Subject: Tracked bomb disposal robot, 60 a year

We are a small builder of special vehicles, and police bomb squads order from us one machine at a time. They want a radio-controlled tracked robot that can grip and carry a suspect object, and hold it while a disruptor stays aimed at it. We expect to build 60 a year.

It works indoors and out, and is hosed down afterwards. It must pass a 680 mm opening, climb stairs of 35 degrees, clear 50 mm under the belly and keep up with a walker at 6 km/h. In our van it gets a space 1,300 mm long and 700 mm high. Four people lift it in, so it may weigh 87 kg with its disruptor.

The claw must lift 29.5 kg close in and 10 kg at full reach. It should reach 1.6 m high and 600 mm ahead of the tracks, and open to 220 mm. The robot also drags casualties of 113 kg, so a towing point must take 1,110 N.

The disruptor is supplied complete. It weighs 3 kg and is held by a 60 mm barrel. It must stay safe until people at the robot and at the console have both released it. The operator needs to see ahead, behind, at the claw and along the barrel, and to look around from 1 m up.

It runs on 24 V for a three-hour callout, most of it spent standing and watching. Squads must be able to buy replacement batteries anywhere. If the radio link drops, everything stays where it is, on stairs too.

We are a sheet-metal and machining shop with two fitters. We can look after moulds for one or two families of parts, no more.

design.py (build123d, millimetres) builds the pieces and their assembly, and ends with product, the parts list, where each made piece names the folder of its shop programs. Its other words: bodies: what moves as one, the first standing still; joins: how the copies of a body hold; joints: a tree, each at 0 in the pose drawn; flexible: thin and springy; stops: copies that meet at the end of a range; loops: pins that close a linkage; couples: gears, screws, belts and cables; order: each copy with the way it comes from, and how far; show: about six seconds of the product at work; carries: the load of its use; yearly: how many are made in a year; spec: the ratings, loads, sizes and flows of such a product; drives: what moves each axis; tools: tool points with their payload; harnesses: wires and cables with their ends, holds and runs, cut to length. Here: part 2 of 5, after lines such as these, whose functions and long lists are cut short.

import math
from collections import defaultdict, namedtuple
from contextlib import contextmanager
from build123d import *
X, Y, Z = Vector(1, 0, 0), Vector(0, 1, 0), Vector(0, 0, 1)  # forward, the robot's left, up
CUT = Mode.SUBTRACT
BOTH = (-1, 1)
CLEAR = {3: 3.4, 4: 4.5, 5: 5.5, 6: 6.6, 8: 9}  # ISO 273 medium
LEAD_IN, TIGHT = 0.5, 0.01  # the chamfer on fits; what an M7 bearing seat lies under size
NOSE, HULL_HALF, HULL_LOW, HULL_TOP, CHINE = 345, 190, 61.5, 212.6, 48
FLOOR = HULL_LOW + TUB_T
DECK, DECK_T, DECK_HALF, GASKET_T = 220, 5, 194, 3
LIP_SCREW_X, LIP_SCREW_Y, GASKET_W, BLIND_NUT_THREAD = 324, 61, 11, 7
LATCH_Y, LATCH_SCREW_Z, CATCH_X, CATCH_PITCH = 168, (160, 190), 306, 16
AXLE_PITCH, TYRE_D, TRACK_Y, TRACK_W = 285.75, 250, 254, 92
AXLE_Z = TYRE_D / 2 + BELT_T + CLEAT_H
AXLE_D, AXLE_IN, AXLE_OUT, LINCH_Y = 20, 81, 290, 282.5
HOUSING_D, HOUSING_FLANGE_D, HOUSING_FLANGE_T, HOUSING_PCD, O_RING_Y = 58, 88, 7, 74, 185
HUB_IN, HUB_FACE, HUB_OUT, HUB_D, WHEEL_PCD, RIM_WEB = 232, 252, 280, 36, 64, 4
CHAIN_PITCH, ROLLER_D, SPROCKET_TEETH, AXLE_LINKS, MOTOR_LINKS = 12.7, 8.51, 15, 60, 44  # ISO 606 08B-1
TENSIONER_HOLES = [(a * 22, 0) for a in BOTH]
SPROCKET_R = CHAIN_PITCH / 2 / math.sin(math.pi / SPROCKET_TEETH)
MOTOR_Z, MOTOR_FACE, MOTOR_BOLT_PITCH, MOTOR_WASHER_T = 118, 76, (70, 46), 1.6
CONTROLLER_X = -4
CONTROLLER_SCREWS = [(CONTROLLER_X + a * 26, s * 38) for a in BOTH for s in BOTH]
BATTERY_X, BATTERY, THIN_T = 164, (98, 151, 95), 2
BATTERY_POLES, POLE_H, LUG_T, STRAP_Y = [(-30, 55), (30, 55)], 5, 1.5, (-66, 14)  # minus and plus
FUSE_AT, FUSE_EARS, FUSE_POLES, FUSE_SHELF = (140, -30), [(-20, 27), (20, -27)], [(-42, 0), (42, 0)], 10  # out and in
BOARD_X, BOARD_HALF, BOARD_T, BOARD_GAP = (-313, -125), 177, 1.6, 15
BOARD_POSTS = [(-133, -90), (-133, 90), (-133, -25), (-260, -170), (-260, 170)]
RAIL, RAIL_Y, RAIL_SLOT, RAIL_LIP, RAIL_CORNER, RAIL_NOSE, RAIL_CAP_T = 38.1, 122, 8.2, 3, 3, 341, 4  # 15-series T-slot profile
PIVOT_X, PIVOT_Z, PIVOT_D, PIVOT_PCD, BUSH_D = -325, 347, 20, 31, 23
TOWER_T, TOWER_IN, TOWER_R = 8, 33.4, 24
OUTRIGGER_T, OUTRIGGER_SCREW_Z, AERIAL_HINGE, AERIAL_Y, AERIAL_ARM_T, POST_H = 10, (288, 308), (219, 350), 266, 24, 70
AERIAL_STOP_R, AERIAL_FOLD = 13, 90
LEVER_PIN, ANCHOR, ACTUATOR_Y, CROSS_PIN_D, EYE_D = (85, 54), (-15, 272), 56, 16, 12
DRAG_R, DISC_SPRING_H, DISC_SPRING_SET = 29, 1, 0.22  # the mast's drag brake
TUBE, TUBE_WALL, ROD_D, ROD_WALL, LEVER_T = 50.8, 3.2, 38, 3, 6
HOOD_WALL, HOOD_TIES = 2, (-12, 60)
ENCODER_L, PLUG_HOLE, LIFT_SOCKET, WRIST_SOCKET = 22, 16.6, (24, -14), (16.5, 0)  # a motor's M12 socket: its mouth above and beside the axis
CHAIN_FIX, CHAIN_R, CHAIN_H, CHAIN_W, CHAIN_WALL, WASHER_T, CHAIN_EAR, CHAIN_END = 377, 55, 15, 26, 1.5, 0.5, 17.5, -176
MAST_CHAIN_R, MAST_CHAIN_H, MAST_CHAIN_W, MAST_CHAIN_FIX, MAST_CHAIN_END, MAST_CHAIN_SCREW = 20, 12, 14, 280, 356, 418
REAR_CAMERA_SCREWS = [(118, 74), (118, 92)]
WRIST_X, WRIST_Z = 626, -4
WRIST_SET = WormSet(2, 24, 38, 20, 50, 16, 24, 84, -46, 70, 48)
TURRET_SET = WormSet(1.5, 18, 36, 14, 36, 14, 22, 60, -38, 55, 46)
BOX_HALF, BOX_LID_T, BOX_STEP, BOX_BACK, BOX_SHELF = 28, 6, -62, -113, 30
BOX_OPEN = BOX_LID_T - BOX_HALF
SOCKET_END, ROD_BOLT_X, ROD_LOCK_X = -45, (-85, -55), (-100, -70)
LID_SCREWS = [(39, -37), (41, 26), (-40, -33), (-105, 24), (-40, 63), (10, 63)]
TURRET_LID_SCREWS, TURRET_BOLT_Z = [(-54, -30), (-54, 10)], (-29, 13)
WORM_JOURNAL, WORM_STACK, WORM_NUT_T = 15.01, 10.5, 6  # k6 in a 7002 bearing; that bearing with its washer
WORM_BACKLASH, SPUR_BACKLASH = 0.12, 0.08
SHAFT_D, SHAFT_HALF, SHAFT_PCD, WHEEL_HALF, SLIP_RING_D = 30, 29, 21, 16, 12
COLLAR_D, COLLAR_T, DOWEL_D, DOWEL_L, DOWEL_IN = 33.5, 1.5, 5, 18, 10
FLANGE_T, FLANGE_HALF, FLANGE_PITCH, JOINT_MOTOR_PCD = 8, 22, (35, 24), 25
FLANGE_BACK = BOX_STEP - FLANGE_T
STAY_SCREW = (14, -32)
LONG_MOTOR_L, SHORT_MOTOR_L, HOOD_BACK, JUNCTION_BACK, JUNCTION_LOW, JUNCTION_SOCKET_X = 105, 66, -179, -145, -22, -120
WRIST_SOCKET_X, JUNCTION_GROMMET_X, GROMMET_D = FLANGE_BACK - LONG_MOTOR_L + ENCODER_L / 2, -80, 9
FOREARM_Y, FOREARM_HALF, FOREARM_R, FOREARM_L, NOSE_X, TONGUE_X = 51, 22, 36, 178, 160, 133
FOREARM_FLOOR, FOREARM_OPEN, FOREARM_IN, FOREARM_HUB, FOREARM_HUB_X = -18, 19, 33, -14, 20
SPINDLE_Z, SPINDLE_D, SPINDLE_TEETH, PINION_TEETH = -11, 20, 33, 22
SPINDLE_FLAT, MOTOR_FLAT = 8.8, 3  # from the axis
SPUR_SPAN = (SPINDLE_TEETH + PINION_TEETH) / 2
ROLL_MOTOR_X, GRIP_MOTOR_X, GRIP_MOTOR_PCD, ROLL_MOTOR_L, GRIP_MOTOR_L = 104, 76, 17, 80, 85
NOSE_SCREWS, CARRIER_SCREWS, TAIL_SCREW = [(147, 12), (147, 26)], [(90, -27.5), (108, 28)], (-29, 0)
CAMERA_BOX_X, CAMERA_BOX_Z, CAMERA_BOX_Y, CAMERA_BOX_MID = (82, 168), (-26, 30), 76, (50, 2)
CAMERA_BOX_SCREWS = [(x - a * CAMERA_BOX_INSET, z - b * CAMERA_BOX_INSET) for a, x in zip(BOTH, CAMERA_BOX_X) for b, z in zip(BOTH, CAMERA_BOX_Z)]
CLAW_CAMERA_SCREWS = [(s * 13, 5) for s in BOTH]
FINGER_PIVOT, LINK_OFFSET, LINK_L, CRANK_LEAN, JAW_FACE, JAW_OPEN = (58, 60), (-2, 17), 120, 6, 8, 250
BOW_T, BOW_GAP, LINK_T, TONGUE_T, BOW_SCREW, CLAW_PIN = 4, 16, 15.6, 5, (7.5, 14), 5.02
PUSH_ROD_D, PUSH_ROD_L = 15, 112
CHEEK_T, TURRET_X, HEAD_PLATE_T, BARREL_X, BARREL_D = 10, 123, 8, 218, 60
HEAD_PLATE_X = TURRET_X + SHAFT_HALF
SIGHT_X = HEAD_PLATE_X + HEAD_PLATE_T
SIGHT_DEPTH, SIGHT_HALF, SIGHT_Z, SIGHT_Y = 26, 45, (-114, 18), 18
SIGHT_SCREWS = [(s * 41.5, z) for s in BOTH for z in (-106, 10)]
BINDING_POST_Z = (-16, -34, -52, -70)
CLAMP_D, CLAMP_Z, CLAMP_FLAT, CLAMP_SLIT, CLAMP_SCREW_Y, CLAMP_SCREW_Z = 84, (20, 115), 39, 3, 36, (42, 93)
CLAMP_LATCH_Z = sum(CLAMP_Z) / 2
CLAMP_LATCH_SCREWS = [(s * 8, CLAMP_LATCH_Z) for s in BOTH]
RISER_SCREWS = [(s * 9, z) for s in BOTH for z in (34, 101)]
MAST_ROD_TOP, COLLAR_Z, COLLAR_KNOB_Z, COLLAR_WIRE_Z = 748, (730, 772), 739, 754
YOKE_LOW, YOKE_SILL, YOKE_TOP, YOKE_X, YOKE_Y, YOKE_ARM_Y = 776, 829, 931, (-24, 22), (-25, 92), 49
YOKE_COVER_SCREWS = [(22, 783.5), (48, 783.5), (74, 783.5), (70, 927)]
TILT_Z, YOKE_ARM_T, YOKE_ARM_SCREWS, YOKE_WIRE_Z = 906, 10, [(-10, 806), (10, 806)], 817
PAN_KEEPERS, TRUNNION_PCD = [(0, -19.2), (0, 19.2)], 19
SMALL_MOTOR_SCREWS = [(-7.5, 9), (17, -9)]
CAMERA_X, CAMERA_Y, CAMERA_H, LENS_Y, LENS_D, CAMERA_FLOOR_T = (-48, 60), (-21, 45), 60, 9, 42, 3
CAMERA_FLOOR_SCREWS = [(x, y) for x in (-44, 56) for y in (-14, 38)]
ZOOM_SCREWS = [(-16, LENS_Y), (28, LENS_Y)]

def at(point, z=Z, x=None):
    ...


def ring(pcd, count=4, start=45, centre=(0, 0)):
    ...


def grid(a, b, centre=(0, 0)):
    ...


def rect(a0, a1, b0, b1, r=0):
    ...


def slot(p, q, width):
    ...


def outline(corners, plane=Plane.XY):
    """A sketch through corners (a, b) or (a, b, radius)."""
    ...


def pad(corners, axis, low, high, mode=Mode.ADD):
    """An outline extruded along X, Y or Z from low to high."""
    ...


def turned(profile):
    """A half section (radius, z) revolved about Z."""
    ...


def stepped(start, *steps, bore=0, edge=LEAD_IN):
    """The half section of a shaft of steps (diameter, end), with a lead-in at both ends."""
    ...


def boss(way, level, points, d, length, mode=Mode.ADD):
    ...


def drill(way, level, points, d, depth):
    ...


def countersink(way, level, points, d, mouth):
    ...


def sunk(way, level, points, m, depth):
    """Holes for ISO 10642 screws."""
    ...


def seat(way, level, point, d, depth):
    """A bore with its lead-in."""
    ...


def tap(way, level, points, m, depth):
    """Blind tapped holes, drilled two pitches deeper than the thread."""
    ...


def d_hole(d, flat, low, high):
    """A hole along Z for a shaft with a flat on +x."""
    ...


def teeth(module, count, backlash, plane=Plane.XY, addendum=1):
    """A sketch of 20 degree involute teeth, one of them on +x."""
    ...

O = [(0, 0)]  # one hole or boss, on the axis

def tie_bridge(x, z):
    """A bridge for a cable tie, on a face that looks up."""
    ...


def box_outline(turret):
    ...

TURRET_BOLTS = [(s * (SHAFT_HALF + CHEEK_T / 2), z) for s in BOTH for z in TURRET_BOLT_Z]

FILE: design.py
def make_wrist_case(turret=False):
    gears = TURRET_SET if turret else WRIST_SET
    front, worm = gears.front, (0, gears.centres)
    with BuildPart() as case:
        pad(box_outline(turret), Y, BOX_OPEN, BOX_HALF)
        seat(Y, BOX_OPEN, (0, 0), gears.room, WHEEL_HALF - BOX_OPEN)  # the wheel's room, packed with polyglycol worm gear grease
        drill(Y, WHEEL_HALF, O, 42 - TIGHT, 7)  # 6806 seat
        drill(Y, WHEEL_HALF, O, 37, 12)  # the seal's seat
        drill(X, BOX_STEP, [worm], 29, front - BOX_STEP)
        seat(X, BOX_STEP, worm, 32 - TIGHT, -gears.seat - BOX_STEP)  # 7002 seats
        seat(-X, front, worm, 32 - TIGHT, front - gears.seat)
        tap(X, BOX_STEP, grid(*FLANGE_PITCH, worm), 3, 10)
        tap(Y, BOX_OPEN, TURRET_LID_SCREWS if turret else LID_SCREWS, 4, 8)
        if turret:
            drill(-Y, BOX_HALF, TURRET_BOLTS, CLEAR[5], 2 * BOX_HALF)
            drill(-Y, BOX_HALF, TURRET_BOLTS, 9.5, 5.5)
        else:
            seat(X, BOX_BACK, (0, -WRIST_Z), ROD_D + 0.2, SOCKET_END - BOX_BACK)
            drill(Y, BOX_OPEN, [(x, -WRIST_Z) for x in ROD_BOLT_X], 8.2, -BOX_OPEN)
            drill(-Y, BOX_HALF, [(x, -WRIST_Z) for x in ROD_BOLT_X + ROD_LOCK_X], 8, BOX_HALF)
    return case.part


def make_turret_case():
    return make_wrist_case(turret=True)


def make_wrist_lid(turret=False):
    with BuildPart() as lid:
        pad([(*c[:2], 4) if c[:2] == (BOX_STEP, BOX_SHELF) else c for c in box_outline(turret)], Y, -BOX_HALF, BOX_OPEN)
        boss(Y, BOX_OPEN, O, (TURRET_SET if turret else WRIST_SET).room - 0.04, -WHEEL_HALF - BOX_OPEN)  # pilot
        seat(-Y, -WHEEL_HALF, (0, 0), 42 - TIGHT, 7)
        drill(Y, -BOX_HALF, O, 37, 12)
        sunk(Y, -BOX_HALF, TURRET_LID_SCREWS if turret else LID_SCREWS, 4, BOX_LID_T)
        if turret:
            drill(Y, -BOX_HALF, TURRET_BOLTS, CLEAR[5], BOX_LID_T)
            drill(Y, -BOX_HALF, [STAY_SCREW], 3, BOX_LID_T)
        else:
            sunk(Y, -BOX_HALF, [(x, -WRIST_Z) for x in ROD_BOLT_X], 8, BOX_LID_T)
    return lid.part


def make_turret_lid():
    return make_wrist_lid(turret=True)


def make_slip_ring_stay():
    with BuildPart() as stay:
        pad(slot((0, 0), STAY_SCREW, 13), Y, -BOX_HALF - 5.5, -BOX_HALF - 2.5)
        boss(-Y, -BOX_HALF, [STAY_SCREW], 13, 2.5)
        drill(-Y, -BOX_HALF, O, 8.2, 6)
        drill(-Y, -BOX_HALF, [STAY_SCREW], CLEAR[3], 6)
    return stay.part


def make_worm(gears=WRIST_SET, threaded=True):
    lead, clip = math.pi * gears.m, gears.seat + WORM_STACK
    root, tip, flank = gears.d / 2 - 1.25 * gears.m, gears.d / 2 + gears.m, math.tan(math.radians(20))
    wide = lambda r: lead / 4 + (r - gears.d / 2) * flank
    with BuildPart() as groove:
        with BuildLine():
            turn = Helix(lead, lead, gears.d / 2)
        section = outline([(root, -wide(root)), (tip + 0.3, -wide(tip + 0.3)), (tip + 0.3, wide(tip + 0.3)), (root, wide(root))], Plane.XZ)
        sweep(section, path=turn, is_frenet=True)
    blunt = gears.half + tip - 8  # a chamfer blunts the thread's run-out
    end = [(tip, gears.half), (8, blunt), (7, blunt), (7, gears.seat), (WORM_JOURNAL / 2, gears.seat)]
    tail = [(WORM_JOURNAL / 2, clip), (14.3 / 2, clip), (14.3 / 2, clip + 1.1), (14.98 / 2, clip + 1.1)]  # DIN 471 groove
    nose = stepped(gears.seat, (WORM_JOURNAL, clip - 1), (13.5, clip + 1), (15, clip + WORM_NUT_T + 0.5))[3:]  # M15 x 1 for the nut that sets the bearings
    with BuildPart() as worm:
        turned(stepped(-56, (14.98, 0))[:3] + [(r, -z) for r, z in (end + tail)[::-1]] + end + nose)
        for k in range(-4, 4) if threaded else ():
            with Locations((0, 0, k * lead)):
                add(groove.part, mode=CUT)
        d_hole(8, MOTOR_FLAT, -56, -43)  # the motor's shaft plugs in
        pad(slot((MOTOR_FLAT - 1.675, -2.7), (MOTOR_FLAT - 1.675, 2.7), 3.4), Z, -56, -43, CUT)  # the cutter's run-out at the flat's corners
    return worm.part


def make_turret_worm():
    return make_worm(TURRET_SET)


def make_worm_wheel(gears=WRIST_SET):
    """Throated; its flanks, which wrap round the worm, are drawn as plain helices"""
    pitch, h, hub = gears.m * gears.teeth / 2, gears.width / 2, WHEEL_HALF - COLLAR_T
    twist = math.degrees(gears.width * gears.m / gears.d / pitch)
    section = teeth(gears.m, gears.teeth, WORM_BACKLASH, Plane.XY.rotated((0, 0, -twist / 2)).offset(-h), 1.5)
    with BuildPart() as wheel:
        add(Solid.extrude_linear_with_rotation(section.face(), (0, 0, -h), Z * gears.width, twist))
        Torus(gears.centres, gears.d / 2 - gears.m, rotation=(0, 0, 180 / gears.teeth), mode=CUT)
        for s in BOTH if pitch > 30 else ():  # a web between hub and rim
            drill(Z * -s, s * h, O, 2 * pitch - 16, h - 4)
        turned(stepped(-hub, (44, hub)))
        drill(Z, -hub, O, SHAFT_D, 2 * hub)
        pad(rect(0, 18.3, -4, 4), Z, -hub, hub, CUT)  # DIN 6885 keyway
    return wheel.part


def make_output_shaft():
    """Its collar, the wheel and a distance ring fill the room between the bearings, which holds it both ways."""
    with BuildPart() as shaft:
        turned(stepped(-SHAFT_HALF, (SHAFT_D + TIGHT, WHEEL_HALF - COLLAR_T), (COLLAR_D, WHEEL_HALF), (SHAFT_D + TIGHT, SHAFT_HALF), bore=SLIP_RING_D))  # k6
        pad(slot((0, -10), (0, 10), 8), X, 11, 16, CUT)  # DIN 6885 keyseat
        for s in BOTH:
            tap(Z * -s, s * SHAFT_HALF, ring(SHAFT_PCD), 5, 13.5)
            drill(Z * -s, s * SHAFT_HALF, ring(SHAFT_PCD, start=0), DOWEL_D, DOWEL_IN + 1)
    return shaft.part


def make_motor_flange():
    """The worm's axis is x."""
    with BuildPart() as flange:
        pad(rect(-FLANGE_HALF, FLANGE_HALF, -16.7, 16.7, 2), X, FLANGE_BACK, BOX_STEP)
        drill(X, FLANGE_BACK, O, 16.1, FLANGE_T)
        drill(X, FLANGE_BACK, ring(JOINT_MOTOR_PCD) + grid(*FLANGE_PITCH), CLEAR[3], FLANGE_T)
        for s in BOTH:
            tap(Y * -s, s * FLANGE_HALF, [(BOX_STEP - FLANGE_T / 2, 0)], 3, 7)
    return flange.part


def make_motor_hood(outboard=-1):
    half, low, worm, top = FLANGE_HALF + HOOD_WALL, BOX_SHELF + 0.2, WRIST_SET.centres, WRIST_SET.top
    with BuildPart() as hood:
        pad([(HOOD_BACK, low, 2), (BOX_STEP, low, 4.2), (BOX_STEP, top), (HOOD_BACK, top, 1)], Y, -half, half)
        pad(rect(-FLANGE_HALF - 0.25, FLANGE_HALF + 0.25, worm - 17, worm + 17), X, FLANGE_BACK - 70, BOX_STEP, CUT)
        drill(-X, BOX_STEP, [(0, worm)], 36.6, BOX_STEP - HOOD_BACK - HOOD_WALL)
        drill(Y, -half, [(BOX_STEP - FLANGE_T / 2, worm)], CLEAR[3], 2 * half)
        drill(Y * outboard, 0, [(WRIST_SOCKET_X, worm)], PLUG_HOLE, half)  # for the motor's plug
        drill(-Z, top, [(CHAIN_END + 6, s * CHAIN_EAR) for s in BOTH], 2.3, 9)
        tie_bridge(CHAIN_END + 22, top)
    return hood.part


def make_head_hood():
    return make_motor_hood(outboard=1)


def make_junction_box():
    half, top = FLANGE_HALF + HOOD_WALL, TURRET_SET.top
    with BuildPart() as box:
        pad([(JUNCTION_BACK, JUNCTION_LOW, 3), (BOX_STEP, JUNCTION_LOW), (BOX_STEP, top), (JUNCTION_BACK, top, 3)], Y, -half, half)
        pad(rect(-FLANGE_HALF - 0.25, FLANGE_HALF + 0.25, JUNCTION_LOW + 7, top - HOOD_WALL), X, JUNCTION_BACK + HOOD_WALL, BOX_STEP, CUT)
        drill(Y, -half, [(BOX_STEP - FLANGE_T / 2, TURRET_SET.centres)], CLEAR[3], 2 * half)
        drill(Z, JUNCTION_LOW, [(JUNCTION_SOCKET_X, 0)], 16.4, 7)
        pad(ring(22.4, 6, 0, (JUNCTION_SOCKET_X, 0)), Z, JUNCTION_LOW + 4, JUNCTION_LOW + 7, CUT)  # takes the socket's nut
        drill(Y, -half, [(JUNCTION_GROMMET_X, 0)], GROMMET_D, HOOD_WALL)  # for the slip ring's leads
    return box.part


# Forearm: the origin lies on the wrist's axis
def forearm_outline():
    return [(-FOREARM_R, -FOREARM_R, FOREARM_R), (NOSE_X, -FOREARM_R), (NOSE_X, FOREARM_R), (-FOREARM_R, FOREARM_R, FOREARM_R)]


def make_forearm_case():
    with BuildPart() as case:
        pad(forearm_outline(), Y, -FOREARM_HALF, FOREARM_OPEN)
        pad([(-22, -FOREARM_IN, 22), (NOSE_X, -FOREARM_IN), (NOSE_X, FOREARM_IN), (-22, FOREARM_IN, 22)], Y, FOREARM_HUB, FOREARM_OPEN, CUT)
        pad([(FOREARM_HUB_X, -FOREARM_IN, 5.5), (NOSE_X, -FOREARM_IN), (NOSE_X, FOREARM_IN), (FOREARM_HUB_X, FOREARM_IN, 5.5)], Y, FOREARM_FLOOR, FOREARM_HUB, CUT)
        drill(-Y, FOREARM_HUB, ring(SHAFT_PCD, start=0), 5.2, FOREARM_HALF)
        drill(-Y, FOREARM_HUB, ring(SHAFT_PCD), DOWEL_D + 0.02, FOREARM_HALF)
        drill(Y, -FOREARM_HALF, NOSE_SCREWS + CARRIER_SCREWS, 4.2, 4)
        tap(-Y, FOREARM_OPEN, [TAIL_SCREW], 4, 9)
    return case.part


def make_forearm_lid():
    with BuildPart() as lid:
        pad(forearm_outline(), Y, FOREARM_OPEN, FOREARM_HALF)
        drill(Y, FOREARM_OPEN, NOSE_SCREWS + CARRIER_SCREWS + [TAIL_SCREW], CLEAR[4], 3)
        drill(Y, FOREARM_OPEN, CAMERA_BOX_SCREWS[:2], 3, 3)
        countersink(-Y, FOREARM_HALF, NOSE_SCREWS + CARRIER_SCREWS + [TAIL_SCREW], CLEAR[4], 2.24 * 4)
        pad(rect(90, 104, -14, 6, 6), Y, FOREARM_OPEN, FOREARM_HALF, CUT)  # for the motors' leads
    return lid.part


def make_nose_block():
    with BuildPart() as nose:
        pad(rect(-FOREARM_HALF, FOREARM_HALF, -FOREARM_R, FOREARM_R, 1), X, NOSE_X, FOREARM_L)
        pad(rect(FOREARM_FLOOR, FOREARM_OPEN, 0.05 - FOREARM_IN, FOREARM_IN - 0.05, 2), X, TONGUE_X, NOSE_X)
        drill(X, TONGUE_X, [(0, SPINDLE_Z)], 29, FOREARM_L - TONGUE_X)
        seat(X, TONGUE_X, (0, SPINDLE_Z), 32 - TIGHT, 7)  # 6804 seats
        seat(-X, FOREARM_L, (0, SPINDLE_Z), 32 - TIGHT, 7)
        tap(Y, FOREARM_FLOOR, NOSE_SCREWS, 4, 10)
        tap(-Y, FOREARM_OPEN, NOSE_SCREWS, 4, 10)
        tap(-Y, FOREARM_HALF, CAMERA_BOX_SCREWS[2:], 3, 5)
    return nose.part


def make_motor_carrier():
    low, grip, roll = 0.05 - FOREARM_IN, GRIP_MOTOR_X, ROLL_MOTOR_X
    with BuildPart() as carrier:
        pad([(grip, low), (roll + 8, low), (roll + 8, -low), (roll, -low), (roll, -23), (grip + 5, -23), (grip + 5, 0), (grip, 0)], Y, FOREARM_FLOOR, FOREARM_OPEN)
        drill(X, grip, [(0, SPINDLE_Z)], 11.1, 5)
        drill(X, grip, ring(GRIP_MOTOR_PCD, 2, 0, (0, SPINDLE_Z)), CLEAR[3], 5)
        drill(X, roll, [(0, SPINDLE_Z)], 23.5, 8)
        drill(X, roll, [(0, SPINDLE_Z + SPUR_SPAN)], 16.1, 8)
        drill(X, roll, ring(JOINT_MOTOR_PCD, centre=(0, SPINDLE_Z + SPUR_SPAN)), CLEAR[3], 8)
        tap(Y, FOREARM_FLOOR, CARRIER_SCREWS, 4, 5.5)
        tap(-Y, FOREARM_OPEN, CARRIER_SCREWS, 4, 6.2)
    return carrier.part


def make_camera_box():
    (x0, x1), (z0, z1) = CAMERA_BOX_X, CAMERA_BOX_Z
    y, z = CAMERA_BOX_MID
    with BuildPart() as box:
        pad(rect(x0, x1, z0, z1, 2), Y, FOREARM_HALF, CAMERA_BOX_Y)
        pad(rect(x0 + 7, x1 - 7, z0 + 3, z1 - 3, 7.5), Y, FOREARM_HALF, CAMERA_BOX_Y - 3, CUT)
        drill(-Y, CAMERA_BOX_Y, CAMERA_BOX_SCREWS, CLEAR[3], CAMERA_BOX_Y)
        drill(-Y, CAMERA_BOX_Y, CAMERA_BOX_SCREWS, 6.5, 22)  # DIN 974-1
        drill(X, x0, [(y, z)], 16, 7)
        drill(-X, x1, [(y, z + 5)], 18, 7)  # the lens
        drill(-X, x1, [(y + k * 7, z - 11) for k in (-1, 0, 1)], 5.5, 7)  # the lamps
        drill(-X, x1, [(y + a, z + b) for a, b in CLAW_CAMERA_SCREWS], CLEAR[3], 7)
    return box.part


def make_claw_camera_gasket():
    with BuildPart() as gasket:
        pad(rect(-17, 17, -17, 17, 2), Z, 0, 1)
        pad(rect(-9.8, 9.8, -14.2, 14.2, 2), Z, 0, 1, CUT)
        drill(Z, 0, CLAW_CAMERA_SCREWS, CLEAR[3], 1)
    return gasket.part


def make_cable_guard():
    with BuildPart() as guard:
        pad([(-20, -20, 18), (148, -42, 5), (148, -24, 5), (18, 20, 20), (-20, 20, 18)], Y, -5, 0)
        pad([(24, -18, 4), (134, -31, 2.6), (24, 9, 4)], Y, -5, 0, CUT)
        drill(Y, -5, ring(SHAFT_PCD, start=0), CLEAR[5], 5)
    return guard.part


# Claw: the origin lies on the forearm's front face; turned pieces run along z
def make_claw_spindle():
    gear = TONGUE_X - FOREARM_L
    with BuildPart() as spindle:
        turned(stepped(gear - 20, (SPINDLE_D - 0.02, gear - 18.3), (19, gear - 17), (SPINDLE_D - 0.02, gear), (SPINDLE_D + 0.01, 0), (23.5, 1), (40, 13), bore=PUSH_ROD_D))
        for s in BOTH:
            pad(rect(-21, 21, s * BOW_GAP / 2, s * 21), Z, 1, 13, CUT)
        drill(Y, -BOW_GAP / 2, [(s * BOW_SCREW[1], BOW_SCREW[0]) for s in BOTH], 5, BOW_GAP)
        pad(rect(SPINDLE_FLAT, 11, -6, 6), Z, gear - 20, gear, CUT)  # the gear drives by this flat
    return spindle.part


def make_push_rod():
    """The origin is its pin."""
    with BuildPart() as rod:
        turned(stepped(-PUSH_ROD_L, (PUSH_ROD_D - 0.08, 6)))
        drill(Z, -PUSH_ROD_L, O, 8.5, PUSH_ROD_L - 23)  # room for the screw
        drill(Z, -PUSH_ROD_L, O, 11, 17)
        drill(Z, -PUSH_ROD_L, O, 12, 14)  # M12 x 1
        for s in BOTH:
            pad(rect(-8, 8, s * TONGUE_T / 2, s * 8), Z, -16, 6, CUT)
        drill(Y, -4, O, CLAW_PIN, 8)
    return rod.part


def make_grip_nut():
    with BuildPart() as nut:  # M12 x 1 outside, M8 inside
        turned(stepped(-3, (PUSH_ROD_D - 0.4, 0), (10.6, 2), (12, 12), bore=8))
        for s in BOTH:
            pad(rect(-8, 8, s * 6.5, s * 8), Z, -3, 0, CUT)  # spanner flats
    return nut.part


LINK_PIVOT = (FINGER_PIVOT[0] + LINK_OFFSET[0], FINGER_PIVOT[1] + LINK_OFFSET[1])


def make_claw_bow():
    half = [(1.5, 34, 50), (44, 86, 14), (64, 86, 8), (67, 51, 8), (42, 49, 25), (14.5, 22, 20)]
    with BuildPart() as bow:
        pad(half + [(a, -r, c) for a, r, c in half[::-1]], Y, -BOW_GAP / 2 - BOW_T, -BOW_GAP / 2)
        for s in BOTH:
            pad(slot((15, s * 34), (23, s * 45), 7), Y, -BOW_GAP, 0, CUT)
            pad(slot((32, s * 56), (42, s * 68), 9), Y, -BOW_GAP, 0, CUT)
        drill(-Y, 0, [(BOW_SCREW[0], s * BOW_SCREW[1]) for s in BOTH], 5.2, BOW_GAP)
        drill(-Y, 0, [FINGER_PIVOT, LINK_PIVOT], CLAW_PIN, BOW_GAP)
        drill(-Y, 0, [(a, -r) for a, r in (FINGER_PIVOT, LINK_PIVOT)], 4, BOW_GAP)
    return bow.part


LINK_HOLES = [(44, 3.6), (60, 4.3), (76, 3.8), (92, 2.7)]


def make_finger():
    """A bell crank about the origin: the long arm carries the tip, the slotted one takes the push rod's pin."""
    crank = lambda along, across: tuple(Vector(across, -along).rotate(Axis.Z, -CRANK_LEAN))[:2]
    h = LINK_T / 2
    with BuildPart() as finger:
        pad([(-7, 5, 6), (*crank(77.5, -7), 6.5), (*crank(77.5, 7), 6.5), (*crank(36, 7), 40), (32, -2.5, 30), (64, 0, 200),
             (LINK_L + 6, -6.2, 5), (LINK_L + 6, 5, 5), (LINK_L / 2, 11.5, 300)], Y, -h, h)
        pad([(3, -8, 2.2), (19, -5, 2.2), (1, -27, 2.2)], Y, -h, h, CUT)
        pad([crank(35, -12), crank(82, -12), crank(82, 16), crank(35, 16)], Y, -h, TONGUE_T / 2 + 0.2, CUT)
        pad(slot(crank(59.8, 0), crank(70.8, 0), 5.1), Y, -h, h, CUT)
        drill(Y, -h, [(0, 0), (LINK_L, 0)], CLAW_PIN + 0.03, LINK_T)
        drill(Y, -h, LINK_HOLES, 3.4, LINK_T)
    return finger.part


def make_finger_link():
    h = LINK_T / 2
    with BuildPart() as link:
        pad([(-6, -6.2, 5), (LINK_L / 2, 0.5, 300), (LINK_L + 6, -6.2, 5), (LINK_L + 6, 5, 5), (LINK_L / 2, 11.5, 300), (-6, 5, 5)], Y, -h, h)
        drill(Y, -h, [(0, 0), (LINK_L, 0)], CLAW_PIN + 0.03, LINK_T)
        drill(Y, -h, LINK_HOLES, 3.4, LINK_T)
    return link.part


def make_claw_tip():
    h, face = BOW_GAP / 2 + BOW_T, 2 - JAW_FACE
    with BuildPart() as tip:
        pad([(-7, face, 4), (73, face), (73, 4, 2), (28, 8, 50), (4, 24, 6), (-9, 24, 6)], Y, -h, h)
        pad(rect(-10, 9, -10, 30), Y, -BOW_GAP / 2, BOW_GAP / 2, CUT)
        drill(-Y, 0, [(0, 0), LINK_OFFSET], CLAW_PIN, h)
        drill(Y, 0, [(0, 0), LINK_OFFSET], 4, h)
    return tip.part


def make_jaw_pad():
    with BuildPart() as jaw:
        pad(rect(11, 72, -11, 11, 2), Z, -JAW_FACE, 2 - JAW_FACE)
    return jaw.part


# Disruptor head
def make_head_cheek():
    front, h = TURRET_X - BOX_HALF, CHEEK_T / 2
    with BuildPart() as cheek:
        pad([(-26, -24, 24), (front, TURRET_SET.low), (front, -7), (front - 11, -7, 5), (front - 11, 6, 5), (front, 6), (front, 24), (-26, 26, 24)], Y, -h, h)
        drill(Y, -h, ring(SHAFT_PCD), 5.2, CHEEK_T)
        drill(Y, -h, ring(SHAFT_PCD, 2, 0), DOWEL_D + 0.02, CHEEK_T)
        tap(-X, front, [(0, z) for z in TURRET_BOLT_Z], 5, 16)
    return cheek.part


def make_head_plate():
    low, high = SIGHT_Z
    half = [(SIGHT_HALF, low, 2), (SIGHT_HALF, high, 2), (18, high + 14, 8), (18, CLAMP_Z[1], 4)]
    with BuildPart() as plate:
        pad(half + [(-y, z, r) for y, z, r in half[::-1]], X, HEAD_PLATE_X, SIGHT_X)
        drill(X, HEAD_PLATE_X, O, 9, HEAD_PLATE_T)
        drill(X, HEAD_PLATE_X, ring(SHAFT_PCD), 5.2, HEAD_PLATE_T)
        drill(X, HEAD_PLATE_X, ring(SHAFT_PCD, 2, 0), DOWEL_D + 0.02, HEAD_PLATE_T)
        drill(X, HEAD_PLATE_X, SIGHT_SCREWS, 3, HEAD_PLATE_T)
        sunk(X, HEAD_PLATE_X, RISER_SCREWS, 5, HEAD_PLATE_T)
    return plate.part


SIGHT_MID = SIGHT_X + 12


def make_sight_box():
    low, high = SIGHT_Z
    with BuildPart() as box:
        pad(rect(-SIGHT_HALF, SIGHT_HALF, low, high, 2), X, SIGHT_X, SIGHT_X + SIGHT_DEPTH)
        pad(rect(7 - SIGHT_HALF, SIGHT_HALF - 7, low + 3, high - 3, 4.5), X, SIGHT_X, SIGHT_X + SIGHT_DEPTH - 3, CUT)
        drill(X, SIGHT_X, SIGHT_SCREWS, CLEAR[3], SIGHT_DEPTH)
        drill(Z, low, [(SIGHT_MID, s * SIGHT_Y) for s in BOTH], 17, 3)
        drill(Z, low, [(SIGHT_MID, s * SIGHT_Y + a * 12) for s in BOTH for a in BOTH], CLEAR[3], 3)
        drill(Y, -SIGHT_HALF, [(SIGHT_MID, z) for z in BINDING_POST_Z], 6, 7)
    return box.part


def make_clamp_riser():
    with BuildPart() as riser:
        pad(rect(-15, 15, CLAMP_Z[0] + 4, CLAMP_Z[1] - 4, 3), X, SIGHT_X, BARREL_X - CLAMP_FLAT)
        drill(X, SIGHT_X, RISER_SCREWS, CLEAR[5], 30)
    return riser.part


def make_barrel_clamp():
    r = CLAMP_D / 2
    with BuildPart() as clamp:
        turned(stepped(CLAMP_Z[0], (CLAMP_D, CLAMP_Z[1]), bore=BARREL_D, edge=1))
        countersink(-Z, CLAMP_Z[1], O, BARREL_D, BARREL_D + 2)
        pad(rect(-r, -CLAMP_FLAT, -r, r), Z, *CLAMP_Z, CUT)
        pad(rect(-CLAMP_SLIT / 2, CLAMP_SLIT / 2, 0, r), Z, *CLAMP_Z, CUT)
        drill(X, -CLAMP_FLAT, RISER_SCREWS, 5, 14)
        pinch = [(CLAMP_SCREW_Y, z) for z in CLAMP_SCREW_Z]
        drill(X, 0, pinch, CLEAR[5], r)
        for y, z in pinch:
            for low, high in ((8, r), (-r, -12)):
                pad(slot((y, z), (y + 10, z), 10.5), X, low, high, CUT)
        drill(-X, 0, pinch, 5, r)
        drill(-Y, r, CLAMP_LATCH_SCREWS, 3, 16)
    return clamp.part


# Camera head: the origin lies on the floor under the mast
def make_mast_collar():
    h, (low, high) = TUBE / 2, COLLAR_Z
    with BuildPart() as collar:
        pad(rect(-h, h, -h, h, 4), Z, low, high)
        seat(Z, low, (0, 0), ROD_D + 0.2, MAST_ROD_TOP - low)
        seat(-Z, high, (0, 0), SPINDLE_D, high - low)
        drill(-Y, h, [(0, COLLAR_KNOB_Z)], 6, h)
        drill(-X, h, [(0, COLLAR_WIRE_Z)], GROMMET_D, h)
        tap(-X, h, [(y, PIVOT_Z + MAST_CHAIN_SCREW) for y in (-18, -9)], 3, 7)
    return collar.part


def make_pan_post():
    with BuildPart() as post:
        turned(stepped(COLLAR_Z[1] - 12, (SPINDLE_D + 0.07, COLLAR_Z[1]), (23.5, YOKE_LOW), (SPINDLE_D + 0.01, YOKE_LOW + 14), (SPINDLE_D - 0.02, YOKE_LOW + 31), bore=SLIP_RING_D))
        pad(rect(SPINDLE_FLAT, 11, -6, 6), Z, YOKE_LOW + 14, YOKE_LOW + 31, CUT)
    return post.part


PAN_MOTOR = at((0, SPUR_SPAN, YOKE_SILL - 21), -Z, Y)
TILT_MOTOR = at((0, YOKE_ARM_Y + 3, TILT_Z), -Y, -Z)
PAN_MOTOR_SCREWS = [(b, SPUR_SPAN + a) for a, b in SMALL_MOTOR_SCREWS]
TILT_MOTOR_SCREWS = [(b, TILT_Z - a) for a, b in SMALL_MOTOR_SCREWS]


def yoke_outline():
    y0, y1 = YOKE_Y
    return [(y0, YOKE_LOW, 1), (y1, YOKE_LOW, 2), (y1, YOKE_TOP, 6), (YOKE_ARM_Y, YOKE_TOP, 2), (YOKE_ARM_Y, YOKE_SILL), (y0, YOKE_SILL, 1)]


def make_yoke():
    (y0, y1), floor, roof = YOKE_Y, YOKE_LOW + 15.5, YOKE_SILL - 3
    with BuildPart() as yoke:
        pad(yoke_outline(), X, *YOKE_X)
        pad([(y0 + 6, floor, 5.5), (y1 - 3, floor, 5.5), (y1 - 3, YOKE_TOP - 8, 5.5), (YOKE_ARM_Y + 3, YOKE_TOP - 8, 5.5), (YOKE_ARM_Y + 3, roof), (y0 + 6, roof, 5.5)],
            X, YOKE_X[0] + 4, YOKE_X[1], CUT)
        seat(Z, YOKE_LOW, (0, 0), 32 - TIGHT, 14)  # 6804 seat
        drill(Z, YOKE_LOW, O, 30, 16)
        tap(Z, YOKE_LOW, PAN_KEEPERS, 4, 10)
        drill(-Z, YOKE_SILL, O, 16, 3)
        drill(Y, YOKE_ARM_Y, [(0, TILT_Z)], 9, 3)
        drill(Y, YOKE_ARM_Y, TILT_MOTOR_SCREWS, CLEAR[3], 3)
        drill(-Z, YOKE_SILL, PAN_MOTOR_SCREWS, CLEAR[3], 3)
        drill(Y, y0, YOKE_ARM_SCREWS, 4, 6)
        drill(Y, y0, [(0, YOKE_WIRE_Z)], 5.5, 6)
        tap(-X, YOKE_X[1], YOKE_COVER_SCREWS, 3, 7)
    return yoke.part


def make_yoke_plug():
    """It shuts the yoke's roof and turns the slip ring's hub."""
    low = YOKE_LOW + 35
    with BuildPart() as plug:
        turned(stepped(low, (15.8, YOKE_SILL)))
        drill(Z, low, O, 8.2, 4)
        pad(rect(-4.5, 4.5, -8, 8), Z, low + 4, YOKE_SILL - 3, CUT)
    return plug.part


def make_yoke_cover():
    with BuildPart() as cover:
        pad(yoke_outline(), X, YOKE_X[1], YOKE_X[1] + THIN_T)
        drill(X, YOKE_X[1], YOKE_COVER_SCREWS, CLEAR[3], THIN_T)
    return cover.part


def make_yoke_arm():
    with BuildPart() as arm:
        pad([(-18, 798, 2), (18, 798, 2), (18, TILT_Z + 18, 18), (-18, TILT_Z + 18, 18)], Y, YOKE_Y[0] - YOKE_ARM_T, YOKE_Y[0])
        drill(-Y, YOKE_Y[0], [(0, TILT_Z)], 12, YOKE_ARM_T)
        drill(-Y, YOKE_Y[0], ring(TRUNNION_PCD, 2, 0, (0, TILT_Z)), 3, YOKE_ARM_T)
        drill(-Y, YOKE_Y[0], YOKE_ARM_SCREWS, CLEAR[4], YOKE_ARM_T)
        drill(-Y, YOKE_Y[0], [(0, YOKE_WIRE_Z)], 5.5, YOKE_ARM_T)
    return arm.part


def make_tilt_trunnion():
    with BuildPart() as trunnion:
        turned(stepped(-YOKE_ARM_T - 7, (11.92, 0), (26, 2), bore=7))
        drill(Z, 0, ring(TRUNNION_PCD, 2, 0), CLEAR[3], 2)
    return trunnion.part


def make_camera_case():
    """The origin lies on the tilt axis."""
    (x0, x1), (y0, y1), h = CAMERA_X, CAMERA_Y, CAMERA_H / 2
    with BuildPart() as case:
        pad(rect(x0, x1, y0, y1, 5), Z, CAMERA_FLOOR_T - h, h)
        chamfer(case.faces().sort_by(Axis.Z)[-1].edges(), 2)
        pad(rect(x0 + 8, x1 - 8, y0 + 3, y1 - 9, 6.5), Z, -h, h - 3, CUT)
        drill(-X, x1, [(LENS_Y, 0)], LENS_D, 12)
        drill(Y, y0, O, 12, 3)
        drill(-Y, y1, O, 8.02, 9)
        drill(-X, x1, [(y1 - 4.5, 0)], 4.5, x1 - 14)
        drill(X, 0, [(y1 - 4.5, 0)], 4, 14)
        tap(Z, CAMERA_FLOOR_T - h, CAMERA_FLOOR_SCREWS, 3, 7)
    return case.part


def make_camera_floor():
    with BuildPart() as floor:
        pad(rect(*CAMERA_X, *CAMERA_Y, 5), Z, -CAMERA_H / 2, CAMERA_FLOOR_T - CAMERA_H / 2)
        drill(Z, -CAMERA_H / 2, CAMERA_FLOOR_SCREWS + ZOOM_SCREWS, CLEAR[3], CAMERA_FLOOR_T)
    return floor.part


def make_lens_bezel():
    with BuildPart() as bezel:
        turned(stepped(-6, (LENS_D + 0.09, 0), (52, 7), bore=36))
        drill(-Z, 7, O, 44.2, 4)
    return bezel.part

# Antennas: drawn for the left side
def make_outrigger():
    y0, (y1, z1), (low, high) = RAIL_Y + TOWER_IN, AERIAL_HINGE, OUTRIGGER_SCREW_Z
    with BuildPart() as outrigger:
        pad([(y0, low - 7, 1), (y0 + 14, low - 7, 3), (y0 + 24, low + 2, 6), (y1 + 8, low + 2, 4), (y1 + 8, z1 - 19, 3), (y1 + 20, z1 - 12, 8),
             (y1 + 20, z1 + 9, 6), (y1 - 8, z1 + 9, 6), (y1 - 8, high - 2, 5), (y0 + 24, high - 2, 6), (y0 + 14, high + 7, 3), (y0, high + 7, 1)], X, -OUTRIGGER_T / 2, OUTRIGGER_T / 2)
        drill(X, -OUTRIGGER_T / 2, [(y0 + TOWER_T / 2, z) for z in OUTRIGGER_SCREW_Z], CLEAR[4], OUTRIGGER_T)
        drill(X, -OUTRIGGER_T / 2, [AERIAL_HINGE], 6.2, OUTRIGGER_T)
        with BuildSketch(Plane.YZ):  # a pin in this slot ends the fold both ways
            with BuildLine(mode=Mode.PRIVATE):
                arc = CenterArc(AERIAL_HINGE, AERIAL_STOP_R, 0, -AERIAL_FOLD)
            SlotArc(arc, 4.4)
        extrude(amount=OUTRIGGER_T / 2, both=True, mode=CUT)
    return outrigger.part


def make_antenna_arm():
    y, z = AERIAL_HINGE
    with BuildPart() as arm:
        pad([(-12, y - 10, 2), (12, y - 10, 2), (12, AERIAL_Y + 12, 12), (-12, AERIAL_Y + 12, 12)], Z, z - 8, z + 8)
        drill(X, -AERIAL_ARM_T / 2, [AERIAL_HINGE], 6, AERIAL_ARM_T)
        drill(X, -AERIAL_ARM_T / 2, [(y + AERIAL_STOP_R, z)], 4, AERIAL_ARM_T)
        drill(Z, z - 8, [(0, AERIAL_Y)], 12, 16)
    return arm.part


def make_tab_washer():
    """The stop pin turns it with the arm, so that folding can't undo the knob."""
    with BuildPart() as washer:
        pad(slot((0, 0), (AERIAL_STOP_R, 0), 14), Z, 0, THIN_T)
        drill(Z, 0, O, 6.2, THIN_T)
        drill(Z, 0, [(AERIAL_STOP_R, 0)], 4.2, THIN_T)
    return washer.part


def make_antenna_post():
    with BuildPart() as post:  # M12 below, M10 above
        turned(stepped(-15, (12, -3.5), (9.5, 0), (24, POST_H), bore=5.8, edge=1))
        tap(-Z, POST_H, O, 10, 13)
    return post.part


# Standard parts
BUTTON, CAP, SUNK, SET, TAPPING = "Button screw", "Cap screw", "Countersunk screw", "Set screw", "Tapping screw"
STANDARD = {BUTTON: "ISO7380", CAP: "ISO4762", SUNK: "ISO10642", SET: "ISO4026", TAPPING: "TAPPING"}
BUTTON_HEAD = {3: 5.7, 4: 7.6, 5: 9.5, 6: 10.5, 8: 14}
CAP_HEAD = {3: 5.5, 4: 7, 5: 8.5, 6: 10, 8: 13}
LOCK_NUTS = {4: (7, 3.2, 5), 6: (10, 5.2, 7), 8: (13, 6.8, 9.2)}  # across flats, hexagon, height
BEARINGS = {"6204": (20, 47, 14, 28.6), "6804": (20, 32, 7, 23.8), "6806": (30, 42, 7, 33.8), "7002": (15, 32, 9, 20.4), "708": (8, 22, 7, 12.5)}
CIRCLIPS = {12: (11.5, 1), 15: (14.3, 1), 20: (19, 1.2)}  # DIN 471: groove, thickness


def hexagon(flats, low, high, mode=Mode.ADD):
    pad(ring(flats / math.cos(math.pi / 6), 6, 0), Z, low, high, mode)


def make_screw(kind, m, length):
    r = m / 2
    if kind == BUTTON:
        rim, top = BUTTON_HEAD[m] / 2, 0.55 * m
        head = [(r, 0), (rim, 0), (rim, 0.15 * top), (0.8 * rim, 0.6 * top), (0.42 * rim, top)]
    elif kind == CAP:
        head = [(r, 0), (CAP_HEAD[m] / 2, 0), (CAP_HEAD[m] / 2, m)]
    elif kind == SUNK:
        head = [(r, -0.62 * m), (1.12 * m, 0)]
    elif kind == TAPPING:
        head = [(r, 0), (0.96 * m, 0), (0.96 * m, 0.4 * m), (0.6 * m, 0.75 * m)]
    else:
        head = [(r, 0)]
    top = head[-1][1]
    with BuildPart() as screw:
        turned([(0, -length), (0.8 * r, -length), (r, 0.2 * r - length), *head, (0, top)])
        hexagon({CAP: 0.8, SET: 0.5}.get(kind, 0.6) * m, top - 0.4 * m, top, CUT)
    return screw.part


def make_horn_screw():
    with BuildPart() as screw:
        turned([(0, -14), (1.8, -14), (2.5, -13), (2.5, 0), (6.3, 0), (6.3, 0.7), (2.6, 2.4), (0, 2.4)])
        hexagon(2.5, 0.8, 2.4, CUT)
    return screw.part


def make_shoulder_screw(length):
    with BuildPart() as screw:
        turned(stepped(-length - 5, (4, -length), (4.98, 0), (9, 3.5), edge=0.4))
        hexagon(3, 1.5, 3.5, CUT)
    return screw.part


def make_lock_nut(m):
    flats, body, height = LOCK_NUTS[m]
    with BuildPart() as nut:
        hexagon(flats, 0, body)
        boss(Z, body, O, 0.9 * flats, height - body)
        drill(Z, 0, O, m, height)
    return nut.part


def make_thin_nut(d, flats, height=3):
    with BuildPart() as nut:
        hexagon(flats, 0, height)
        drill(Z, 0, O, d, height)
    return nut.part


def make_clinch_nut(m, shank, body, height):
    with BuildPart() as nut:
        turned(stepped(-0.9, (shank, 0), (body, height), bore=m, edge=0.1))
    return nut.part


def make_blind_nut():  # closed, so that no water follows the thread
    with BuildPart() as nut:
        turned(stepped(-0.9, (6.4, 0), (8.7, 3), (6.1, 10.3), edge=0.1))
        drill(Z, -0.9, O, 5, BLIND_NUT_THREAD)
    return nut.part


def make_washer(m, outside, t):
    with BuildPart() as washer:
        turned(stepped(0, (outside, t), bore=m + 0.2, edge=0.1))
    return washer.part


def make_stud():
    with BuildPart() as stud:
        turned(stepped(0, (6, 20), edge=0.1))
    return stud.part


def make_insert():
    with BuildPart() as insert:
        turned(stepped(-9, (6, 0), bore=5, edge=0.1))
    return insert.part


def make_slot_nut():
    """Its shoulders lie on z = 0, under the rail's lips."""
    with BuildPart() as nut:
        pad([(-4, 1.5), (-4, 0), (-8, 0), (-8, -3), (-5, -6), (5, -6), (8, -3), (8, 0), (4, 0), (4, 1.5)], X, -10, 10)
        drill(Z, -6, O, 8, 8)
    return nut.part


def make_standoff():
    with BuildPart() as standoff:
        hexagon(5.5, 0, BOARD_GAP)
        boss(Z, BOARD_GAP, O, 3, 5)
        drill(Z, 0, O, 3, 8)
    return standoff.part


def make_circlip(d):
    groove, t = CIRCLIPS[d]
    with BuildPart() as clip:
        boss(Z, 0, O, groove + 4.4, t)
        drill(Z, 0, O, groove, t)
        pad(rect(0, d, -0.8, 0.8), Z, 0, t, CUT)
    return clip.part


def make_key(width, height, length):
    with BuildPart() as key:
        pad(slot((0, (width - length) / 2), (0, (length - width) / 2), width), X, 0, height)
    return key.part


def make_bearing_ring(name, outer):
    bore, outside, width, split = BEARINGS[name]
    with BuildPart() as race:
        turned(stepped(0, (outside if outer else split, width), bore=split + 0.1 if outer else bore, edge=0.3))
    return race.part


def make_seal(bore, outside, width):
    with BuildPart() as seal:
        turned([(bore / 2, 0), (bore / 2 + 1, 0), (bore / 2 + 1, width - 1.5), (outside / 2 - 1.2, width - 1.5), (outside / 2 - 1.2, 0),
                (outside / 2, 0), (outside / 2, width), (bore / 2 + 0.4, width), (bore / 2, 1)])
    return seal.part


def make_bore_cap(d, width):
    with BuildPart() as cap:
        turned([(0, 0), (d / 2, 0), (d / 2, -width), (d / 2 - 2, -width), (d / 2 - 2, -2), (0, -2)])
    return cap.part


def make_pivot_bush():
    with BuildPart() as bush:
        turned(stepped(-9, (BUSH_D, 0), (30, 1.5), bore=PIVOT_D + 0.02, edge=0.3))
    return bush.part


def make_star_knob(length, m=6, height=20):
    neck = height / 2
    with BuildPart() as knob:
        turned(stepped(-length, (m, neck), (32, height), edge=0.8))
        turned(stepped(0, (m + 8, neck + 2)))
        drill(Z, neck, ring(38, 5, 0), 16, height - neck)
    return knob.part


def make_eye_bolt():
    with BuildPart() as bolt:
        turned(stepped(-38, (8, 0), (20, 5)))
        with Locations(at((0, 0, 19), X)):
            Torus(14, 3.5)
    return bolt.part


LINCH_HEAD = rect(-2.45, 5.5, -4.5, 4.5, 0.5)  # its flat lies against the hub


def make_linch_pin():
    with BuildPart() as pin:
        turned(stepped(-12, (4.5, 18)))
        pad(LINCH_HEAD, Z, AXLE_D / 2, 24)
    return pin.part


def make_linch_pin_ring():
    with BuildPart() as hoop:
        with Locations(at((3.6, 0, 5), X)):
            Torus(16.4, 1.3)
        pad(LINCH_HEAD, Z, AXLE_D / 2, 24, CUT)
    return hoop.part


def make_housing_seal():
    with BuildPart() as o_ring:
        Torus(HOUSING_D / 2 - 0.6, 1)
    return o_ring.part


def make_cable_bush():
    with BuildPart() as bush:
        turned(stepped(-YOKE_ARM_T - 6, (5.5, 0), (8, 1), bore=4.2, edge=0.2))
    return bush.part


def make_tie_mount():
    with BuildPart() as mount:
        pad(rect(-9.5, 9.5, -9.5, 9.5, 2), Z, 0, 1.3)
        tie_bridge(0, 1.3)
    return mount.part


def make_pin(d, length):
    with BuildPart() as pin:
        turned(stepped(0, (d, length), edge=d / 10))
    return pin.part


def make_grommet():
    with BuildPart() as grommet:
        turned(stepped(-3, (GROMMET_D, 0), (12, 1), bore=5.6, edge=0.3))
    return grommet.part


def make_bearing_nut():
    with BuildPart() as nut:
        turned(stepped(0, (21, 1), (25, WORM_NUT_T), bore=15, edge=0.3))
        drill(Z, 0, ring(25), 3.5, WORM_NUT_T)
    return nut.part


def make_disc_spring():
    with BuildPart() as spring:
        turned([(3.1, DISC_SPRING_H), (3.1, DISC_SPRING_H - 0.7), (6.25, 0), (6.25, 0.7)])
    return spring.part


def make_bumper():
    with BuildPart() as bumper:
        turned([(4.5, 0), (19, 0), (18, 13, 3), (8, 13), (8, 6), (4.5, 6)])
    return bumper.part


def make_latch():
    """Closed; its base lies on x = 0."""
    with BuildPart() as latch:
        pad(rect(-17, 17, 152, 204, 2), X, 0, 2)
        pad([(2, 166), (12, 166), (12, 116), (14, 116), (15, 184, 2), (2, 184)], Y, -9, 9)  # lever
        for s in BOTH:  # draw hook
            pad([(2, 170), (9, 170), (9, DECK + 6, 4), (-12, DECK + 6), (-12, DECK + 4), (2, DECK + 4)], Y, s * 14 - 3, s * 14 + 3)
        pad(rect(-17, 17, DECK - 14, DECK + 2), X, 7, 9)
        drill(X, 0, [(0, z) for z in LATCH_SCREW_Z], CLEAR[4], 2)
        drill(X, 10, [(0, LATCH_SCREW_Z[0])], 8.5, 6)
    return latch.part


def make_clamp_latch():
    """Closed, across the barrel clamp's slit."""
    r, z = CLAMP_D / 2, CLAMP_LATCH_Z
    with BuildPart() as latch:
        pad(rect(-22, 16, z - 9, z + 9, 2), Y, r - 7, r + 1.5)
        pad([(-13, r + 1), (-13, r + 7, 2), (-26, r + 5, 8), (-40, r - 6), (-38, r - 8), (-22, r + 1)], Z, z - 7, z + 7)  # lever
        for s in BOTH:  # draw loop
            boss(X, -20, [(r + 3, z + s * 8)], 3.5, 35)
        pad(rect(12, 16, z - 10, z + 10), Y, r + 1, r + 5.5)
        drill(Z, CLAMP_Z[0], O, CLAMP_D, CLAMP_Z[1])
        drill(-Y, r + 1.5, CLAMP_LATCH_SCREWS, CLEAR[3], 5)
    return latch.part


def make_catch_plate():
    with BuildPart() as catch:
        pad([(CATCH_X - 7, 0), (NOSE, 0), (NOSE, 4), (NOSE - 14, 4), (NOSE - 16, 2), (CATCH_X - 7, 2)], Y, -17, 17)
        drill(Z, 0, [(CATCH_X, s * CATCH_PITCH / 2) for s in BOTH], CLEAR[4], 2)
    return catch.part


# Bought units
def make_tyre():
    half = [(52, 28), (62, 30), (72, 36), (90, 40, 30), (112, 35.5), (121, 29), (TYRE_D / 2, 20)]
    with BuildPart() as tyre:
        turned(half + [(c[0], -c[1], *c[2:]) for c in half[::-1]])
        for s in BOTH:  # the shoulder's tread
            with BuildSketch(Plane.XY.offset(s * 24)):
                with PolarLocations(117, 30, 3 + 3 * s):
                    Rectangle(22, 5)
            extrude(amount=s * 18, mode=CUT)
        with BuildSketch(Plane.XY.offset(37.5)):  # the ribbed band on the outer wall
            with PolarLocations(90, 45):
                Rectangle(11, 5)
        extrude(amount=3, mode=CUT)
    return tyre.part


def make_rim():
    half = [(HUB_D / 2 + 0.1, RIM_WEB / 2), (44, RIM_WEB / 2), (49, 29, 4), (66, 36), (66, 32.4), (62, 30), (52, 28)]
    with BuildPart() as rim:
        turned(half + [(c[0], -c[1], *c[2:]) for c in half[::-1]])
        drill(Z, -RIM_WEB, ring(WHEEL_PCD), CLEAR[8], 2 * RIM_WEB)
    return rim.part


def make_sprocket():
    with BuildPart() as sprocket:
        turned([(10, -3.6), (27, -3.6), (33, -2), (33, 2), (27, 3.6), (22.5, 3.6), (22.5, 24.4), (10, 24.4)])
        gap = outline([(SPROCKET_R - 9.3, 0, ROLLER_D / 2 + 0.1), (35, -7.3), (35, 7.3)])
        with BuildSketch():
            with PolarLocations(0, SPROCKET_TEETH):
                add(gap)
        extrude(amount=3.6, both=True, mode=CUT)
        pad(rect(0, 12.8, -3, 3), Z, -4, 25, CUT)
        drill(-X, 22.5, [(0, 14)], 6, 11)
    return sprocket.part


def make_roller_chain(links, dip=0):
    """A closed loop round two like sprockets, the first at the origin and the second on +x."""
    run = (links - SPROCKET_TEETH) / 2
    span, pins = run * CHAIN_PITCH, []
    for k in range(links):
        lap, s = divmod(k - dip * SPROCKET_TEETH / 360, links / 2)
        pin = Vector(min(s, run) * CHAIN_PITCH - span / 2, 0) + Vector(0, SPROCKET_R).rotate(Axis.Z, -max(s - run, 0) * 360 / SPROCKET_TEETH)
        pins.append(tuple(pin.rotate(Axis.Z, 180 * lap) + X * span / 2)[:2])
    with BuildPart() as chain:
        for z in (-7.2, 3.9):  # the side plates as two bands
            pad(slot((0, 0), (span, 0), 2 * SPROCKET_R + 11), Z, z, z + 3.3)
            pad(slot((0, 0), (span, 0), 2 * SPROCKET_R - 11), Z, z, z + 3.3, CUT)
        boss(Z, -3.9, pins, ROLLER_D, 7.8)
    return chain.part


def make_chain_tensioner():
    """Its shoe is screwed up against the chain's lower run, and locked."""
    top = AXLE_Z - SPROCKET_R - 5.5 - FLOOR
    with BuildPart() as tensioner:
        pad([(-28, 0), (28, 0), (28, 10, 2), (12, 10), (12, top - 12), (30, top - 12), (30, top - 5), (10, top, 40),
             (-10, top, 40), (-30, top - 5), (-30, top - 12), (-12, top - 12), (-12, 10), (-28, 10, 2)], Y, -9, 9)
        drill(Z, 0, TENSIONER_HOLES, 4, 8)
    return tensioner.part


def make_drive_motor():
    """Right-angle gearmotor with a brake on its tail; the face lies on z = 0, the motor toward -x."""
    with BuildPart() as motor:
        pad(rect(-48, 48, -42, 42, 12), Z, -72, 0)
        boss(Z, 0, O, 36, 3)
        boss(-X, -48, [(0, -36)], 70, 120)
        boss(-X, -168, [(0, -36)], 56, 29)
        drill(Z, -20, O, AXLE_D + 0.1, 23)
        drill(-Z, 0, grid(*MOTOR_BOLT_PITCH), 6, 14)
    return motor.part


def make_drive_shaft():
    with BuildPart() as shaft:
        turned(stepped(-20, (AXLE_D - 0.02, 35)))
        pad(slot((0, 10.5), (0, 29.5), 6), X, 6.5, 11, CUT)
    return shaft.part


def make_drive_controller():
    with BuildPart() as controller:
        pad(rect(-32, 32, -45, 45, 3), Z, 0, 10)
        for x in range(-28, 29, 8):
            pad(rect(x - 1, x + 1, -28, 28), Z, 10, 26)
        for s in BOTH:  # terminal blocks
            pad(rect(-30, 30, s * 32, s * 44), Z, 10, 24)
        drill(Z, 0, [(x - CONTROLLER_X, y) for x, y in CONTROLLER_SCREWS], 4, 8)
    return controller.part


def make_battery():
    length, width, height = BATTERY
    with BuildPart() as battery:
        pad(rect(-length / 2, length / 2, -width / 2, width / 2, 4), Z, 0, height)
        chamfer(battery.faces().sort_by(Axis.Z)[-1].edges(), 2)
        boss(Z, height, BATTERY_POLES, 14, POLE_H)
        boss(Z, height + POLE_H, BATTERY_POLES, 6, 11)
    return battery.part


def make_fuse_block():
    with BuildPart() as block:
        pad(rect(-30, 30, -20, 20, 3), Z, 0, 34)
        pad(slot(*FUSE_POLES, 18), Z, 0, FUSE_SHELF)
        boss(Z, FUSE_SHELF, FUSE_POLES, 6, 11)
        for x, y in FUSE_EARS:
            pad(slot((x, 0), (x, y), 14), Z, 0, 8)
        drill(Z, 0, FUSE_EARS, CLEAR[6], 8)
    return block.part


def make_breather():  # two of 2.5 cm2, one low and one high, air the hull while it charges; IEC 62485-2 asks 1.8 cm2
    with BuildPart() as breather:
        turned(stepped(-10, (25, 0), (32, 12), edge=1))
        drill(Z, -10, O, 18, 19)
        for way in (X, Y):
            pad(rect(-7, 7, 4, 9, 2), way, -16, 16, CUT)
    return breather.part


def make_key_switch():
    with BuildPart() as switch:
        turned(stepped(-30, (17, -12), (19, 0), (22, 3)))
        pad(rect(-4, 4, -1, 1), Z, -8, 3, CUT)
    return switch.part


def make_charge_socket():
    with BuildPart() as socket:
        turned(stepped(-10, (16, 0), (21, 3), (18, 14)))
    return socket.part


def make_main_switch():
    """Its shoulder lies on z = 0, under the deck."""
    with BuildPart() as switch:
        pad(rect(-18, 18, -22, 22, 3), Z, -32, 0)
        turned([(0, 0), (11, 0), (11, 14), (9, 14), (9, 34, 3), (0, 34)])
    return switch.part


def make_main_board():
    with BuildPart() as board:
        pad(rect(*BOARD_X, -BOARD_HALF, BOARD_HALF, 3), Z, 0, BOARD_T)
        drill(Z, 0, BOARD_POSTS, 3.2, BOARD_T)
    return board.part


def make_board_socket(d, flange):
    """It stands on the board, seals under the deck and takes a nut and a plug above it."""
    with BuildPart() as socket:
        turned(stepped(0, (flange - 2, BOARD_GAP - 3), (flange, BOARD_GAP), (d, BOARD_GAP + 18), edge=0.3))
    return socket.part


def make_angled_plug(d, across, high, long):
    """Its nut screws down from z = 0; the cable leaves toward +x."""
    with BuildPart() as plug:
        turned(stepped(-8, (across, 6), (0.85 * across, high + across / 2)))
        boss(X, 0, [(0, high)], 0.75 * across, 0.75 * long)
        boss(X, 0, [(0, high)], across * 0.55, long)
        drill(Z, -8, O, d, 8)
    return plug.part


def make_panel_socket():
    with BuildPart() as socket:
        turned(stepped(-7, (16, 0), (12, 14), edge=0.3))
        hexagon(19, 0, 4)
    return socket.part


def make_straight_plug():
    with BuildPart() as plug:
        turned([(6, -8), (8, -8), (8, 4), (7, 5), (7, 22), (4.5, 32), (0, 32), (0, 0), (6, 0)])
    return plug.part


def make_binding_post():
    with BuildPart() as post:
        turned(stepped(-11, (2.5, -7), (6, 0), (14, 5), (9, 8), (14, 22), edge=0.8))
    return post.part


def make_speaker():
    with BuildPart() as speaker:
        turned([(0, -20), (14, -20), (14, -11), (25, -3), (28.5, -3), (28.5, 0), (24, 0), (8, -6), (0, -4)])
    return speaker.part


def make_camera(width, height, depth, lens, screws, rise=0):
    """A boxed camera whose face lies on z = 0."""
    with BuildPart() as camera:
        pad(rect(-width / 2, width / 2, -height / 2, height / 2, 2), Z, -depth, 0)
        boss(Z, 0, [(0, rise)], lens, 3)
        drill(-Z, 0, screws, 3, 7)
    return camera.part


def make_rear_camera():
    (x, low), (_, high) = REAR_CAMERA_SCREWS
    with BuildPart() as camera:
        pad(rect(x - 16, x + 20, low - 10, high + 16, 4), Y, -TUBE / 2, TUBE / 2)
        boss(Z, high + 16, [(x + 2, 0)], 26, 5)
        for s in BOTH:
            drill(Y * -s, s * TUBE / 2, REAR_CAMERA_SCREWS, 4, 9)
    return camera.part


def make_zoom_camera():
    low = CAMERA_FLOOR_T - CAMERA_H / 2
    with BuildPart() as camera:
        pad(rect(-34, 42, LENS_Y - 22, LENS_Y + 22, 3), Z, low, 23)
        boss(X, 42, [(LENS_Y, 0)], 36, 8)
        drill(Z, low, ZOOM_SCREWS, 3, 7)
    return camera.part


def make_lens_window():
    with BuildPart() as window:
        boss(Z, 0, O, 44, 2)
    return window.part


def make_antenna(d, length):
    with BuildPart() as antenna:
        turned([(0, -10), (5, -10), (5, 0), (d / 2, 0), (d / 2, length, 4), (0, length)])
    return antenna.part


def make_disruptor():
    """Bought complete: only its outside is drawn."""
    with BuildPart() as barrel:
        turned([(0, -280), (14, -280), (14, -290), (17, -290), (17.5, -268), (20.5, -256), (20.5, -190), (22, -188), (22, -166), (18.5, -157),
                (18.5, -68), (BARREL_D / 2, -64), (BARREL_D / 2, CLAMP_Z[1]), (36, CLAMP_Z[1]), (36, 136, 2), (19, 136), (19, 156, 3), (0, 156)])
    return barrel.part


def make_actuator_housing():
    """The rear eye is the origin; the rod runs along +x and the motor lies above it."""
    with BuildPart() as housing:
        pad(slot((0, -1), (0, 40), 46), X, 19.5, 120)
        fillet(housing.faces().filter_by(Axis.X).edges(), 4)
        pad([(-12, -12, 12), (20, -14), (20, 14), (-12, 12, 12)], Y, -10, 10)
        drill(Y, -10, O, EYE_D, 20)
        drill(-X, 120, O, 20.1, 81)
    return housing.part


def make_actuator_tube():
    with BuildPart() as tube:
        boss(X, 120, O, 32, 102)
        drill(X, 120, O, 20.1, 102)
    return tube.part


def make_actuator_collar():
    with BuildPart() as collar:
        boss(X, 222, O, 36, 22)
        chamfer(collar.edges().filter_by(GeomType.CIRCLE), 1.5)
        drill(X, 222, O, 20.1, 22)
    return collar.part


def make_actuator_rod():
    """The front eye is the origin."""
    with BuildPart() as rod:
        boss(-X, 12, O, 20, 232)
        drill(Y, -10, O, EYE_D, 20)
    return rod.part


def make_gearmotor(d, length, pilot, holes, socket=None):
    """Planetary gearmotor; its face lies on z = 0. A sealed one has an M12 socket, toward +x, on its encoder's case."""
    with BuildPart() as motor:
        turned(stepped(ENCODER_L - length if socket else -length, (d - 0.6, -0.36 * length), (d, 0), (pilot, 2)))
        if socket:
            mouth, y = socket
            pad(rect(-12, mouth - 9, min(y - 8, -12), 12, 2), Z, -length, ENCODER_L - length)
            boss(-X, mouth, [(y, ENCODER_L / 2 - length)], 12, 9)
        drill(-Z, 2, O, 8.1, 12)
        drill(-Z, 0, holes, 3, 7)
    return motor.part


def make_motor_shaft(length):
    with BuildPart() as shaft:
        turned(stepped(-10, (7.99, length)))
        pad(rect(MOTOR_FLAT, 5, -4, 4), Z, length - 15, length, CUT)
    return shaft.part


def make_grip_screw():
    with BuildPart() as screw:
        turned(stepped(-10, (8, FOREARM_L - GRIP_MOTOR_X - 6)))
    return screw.part
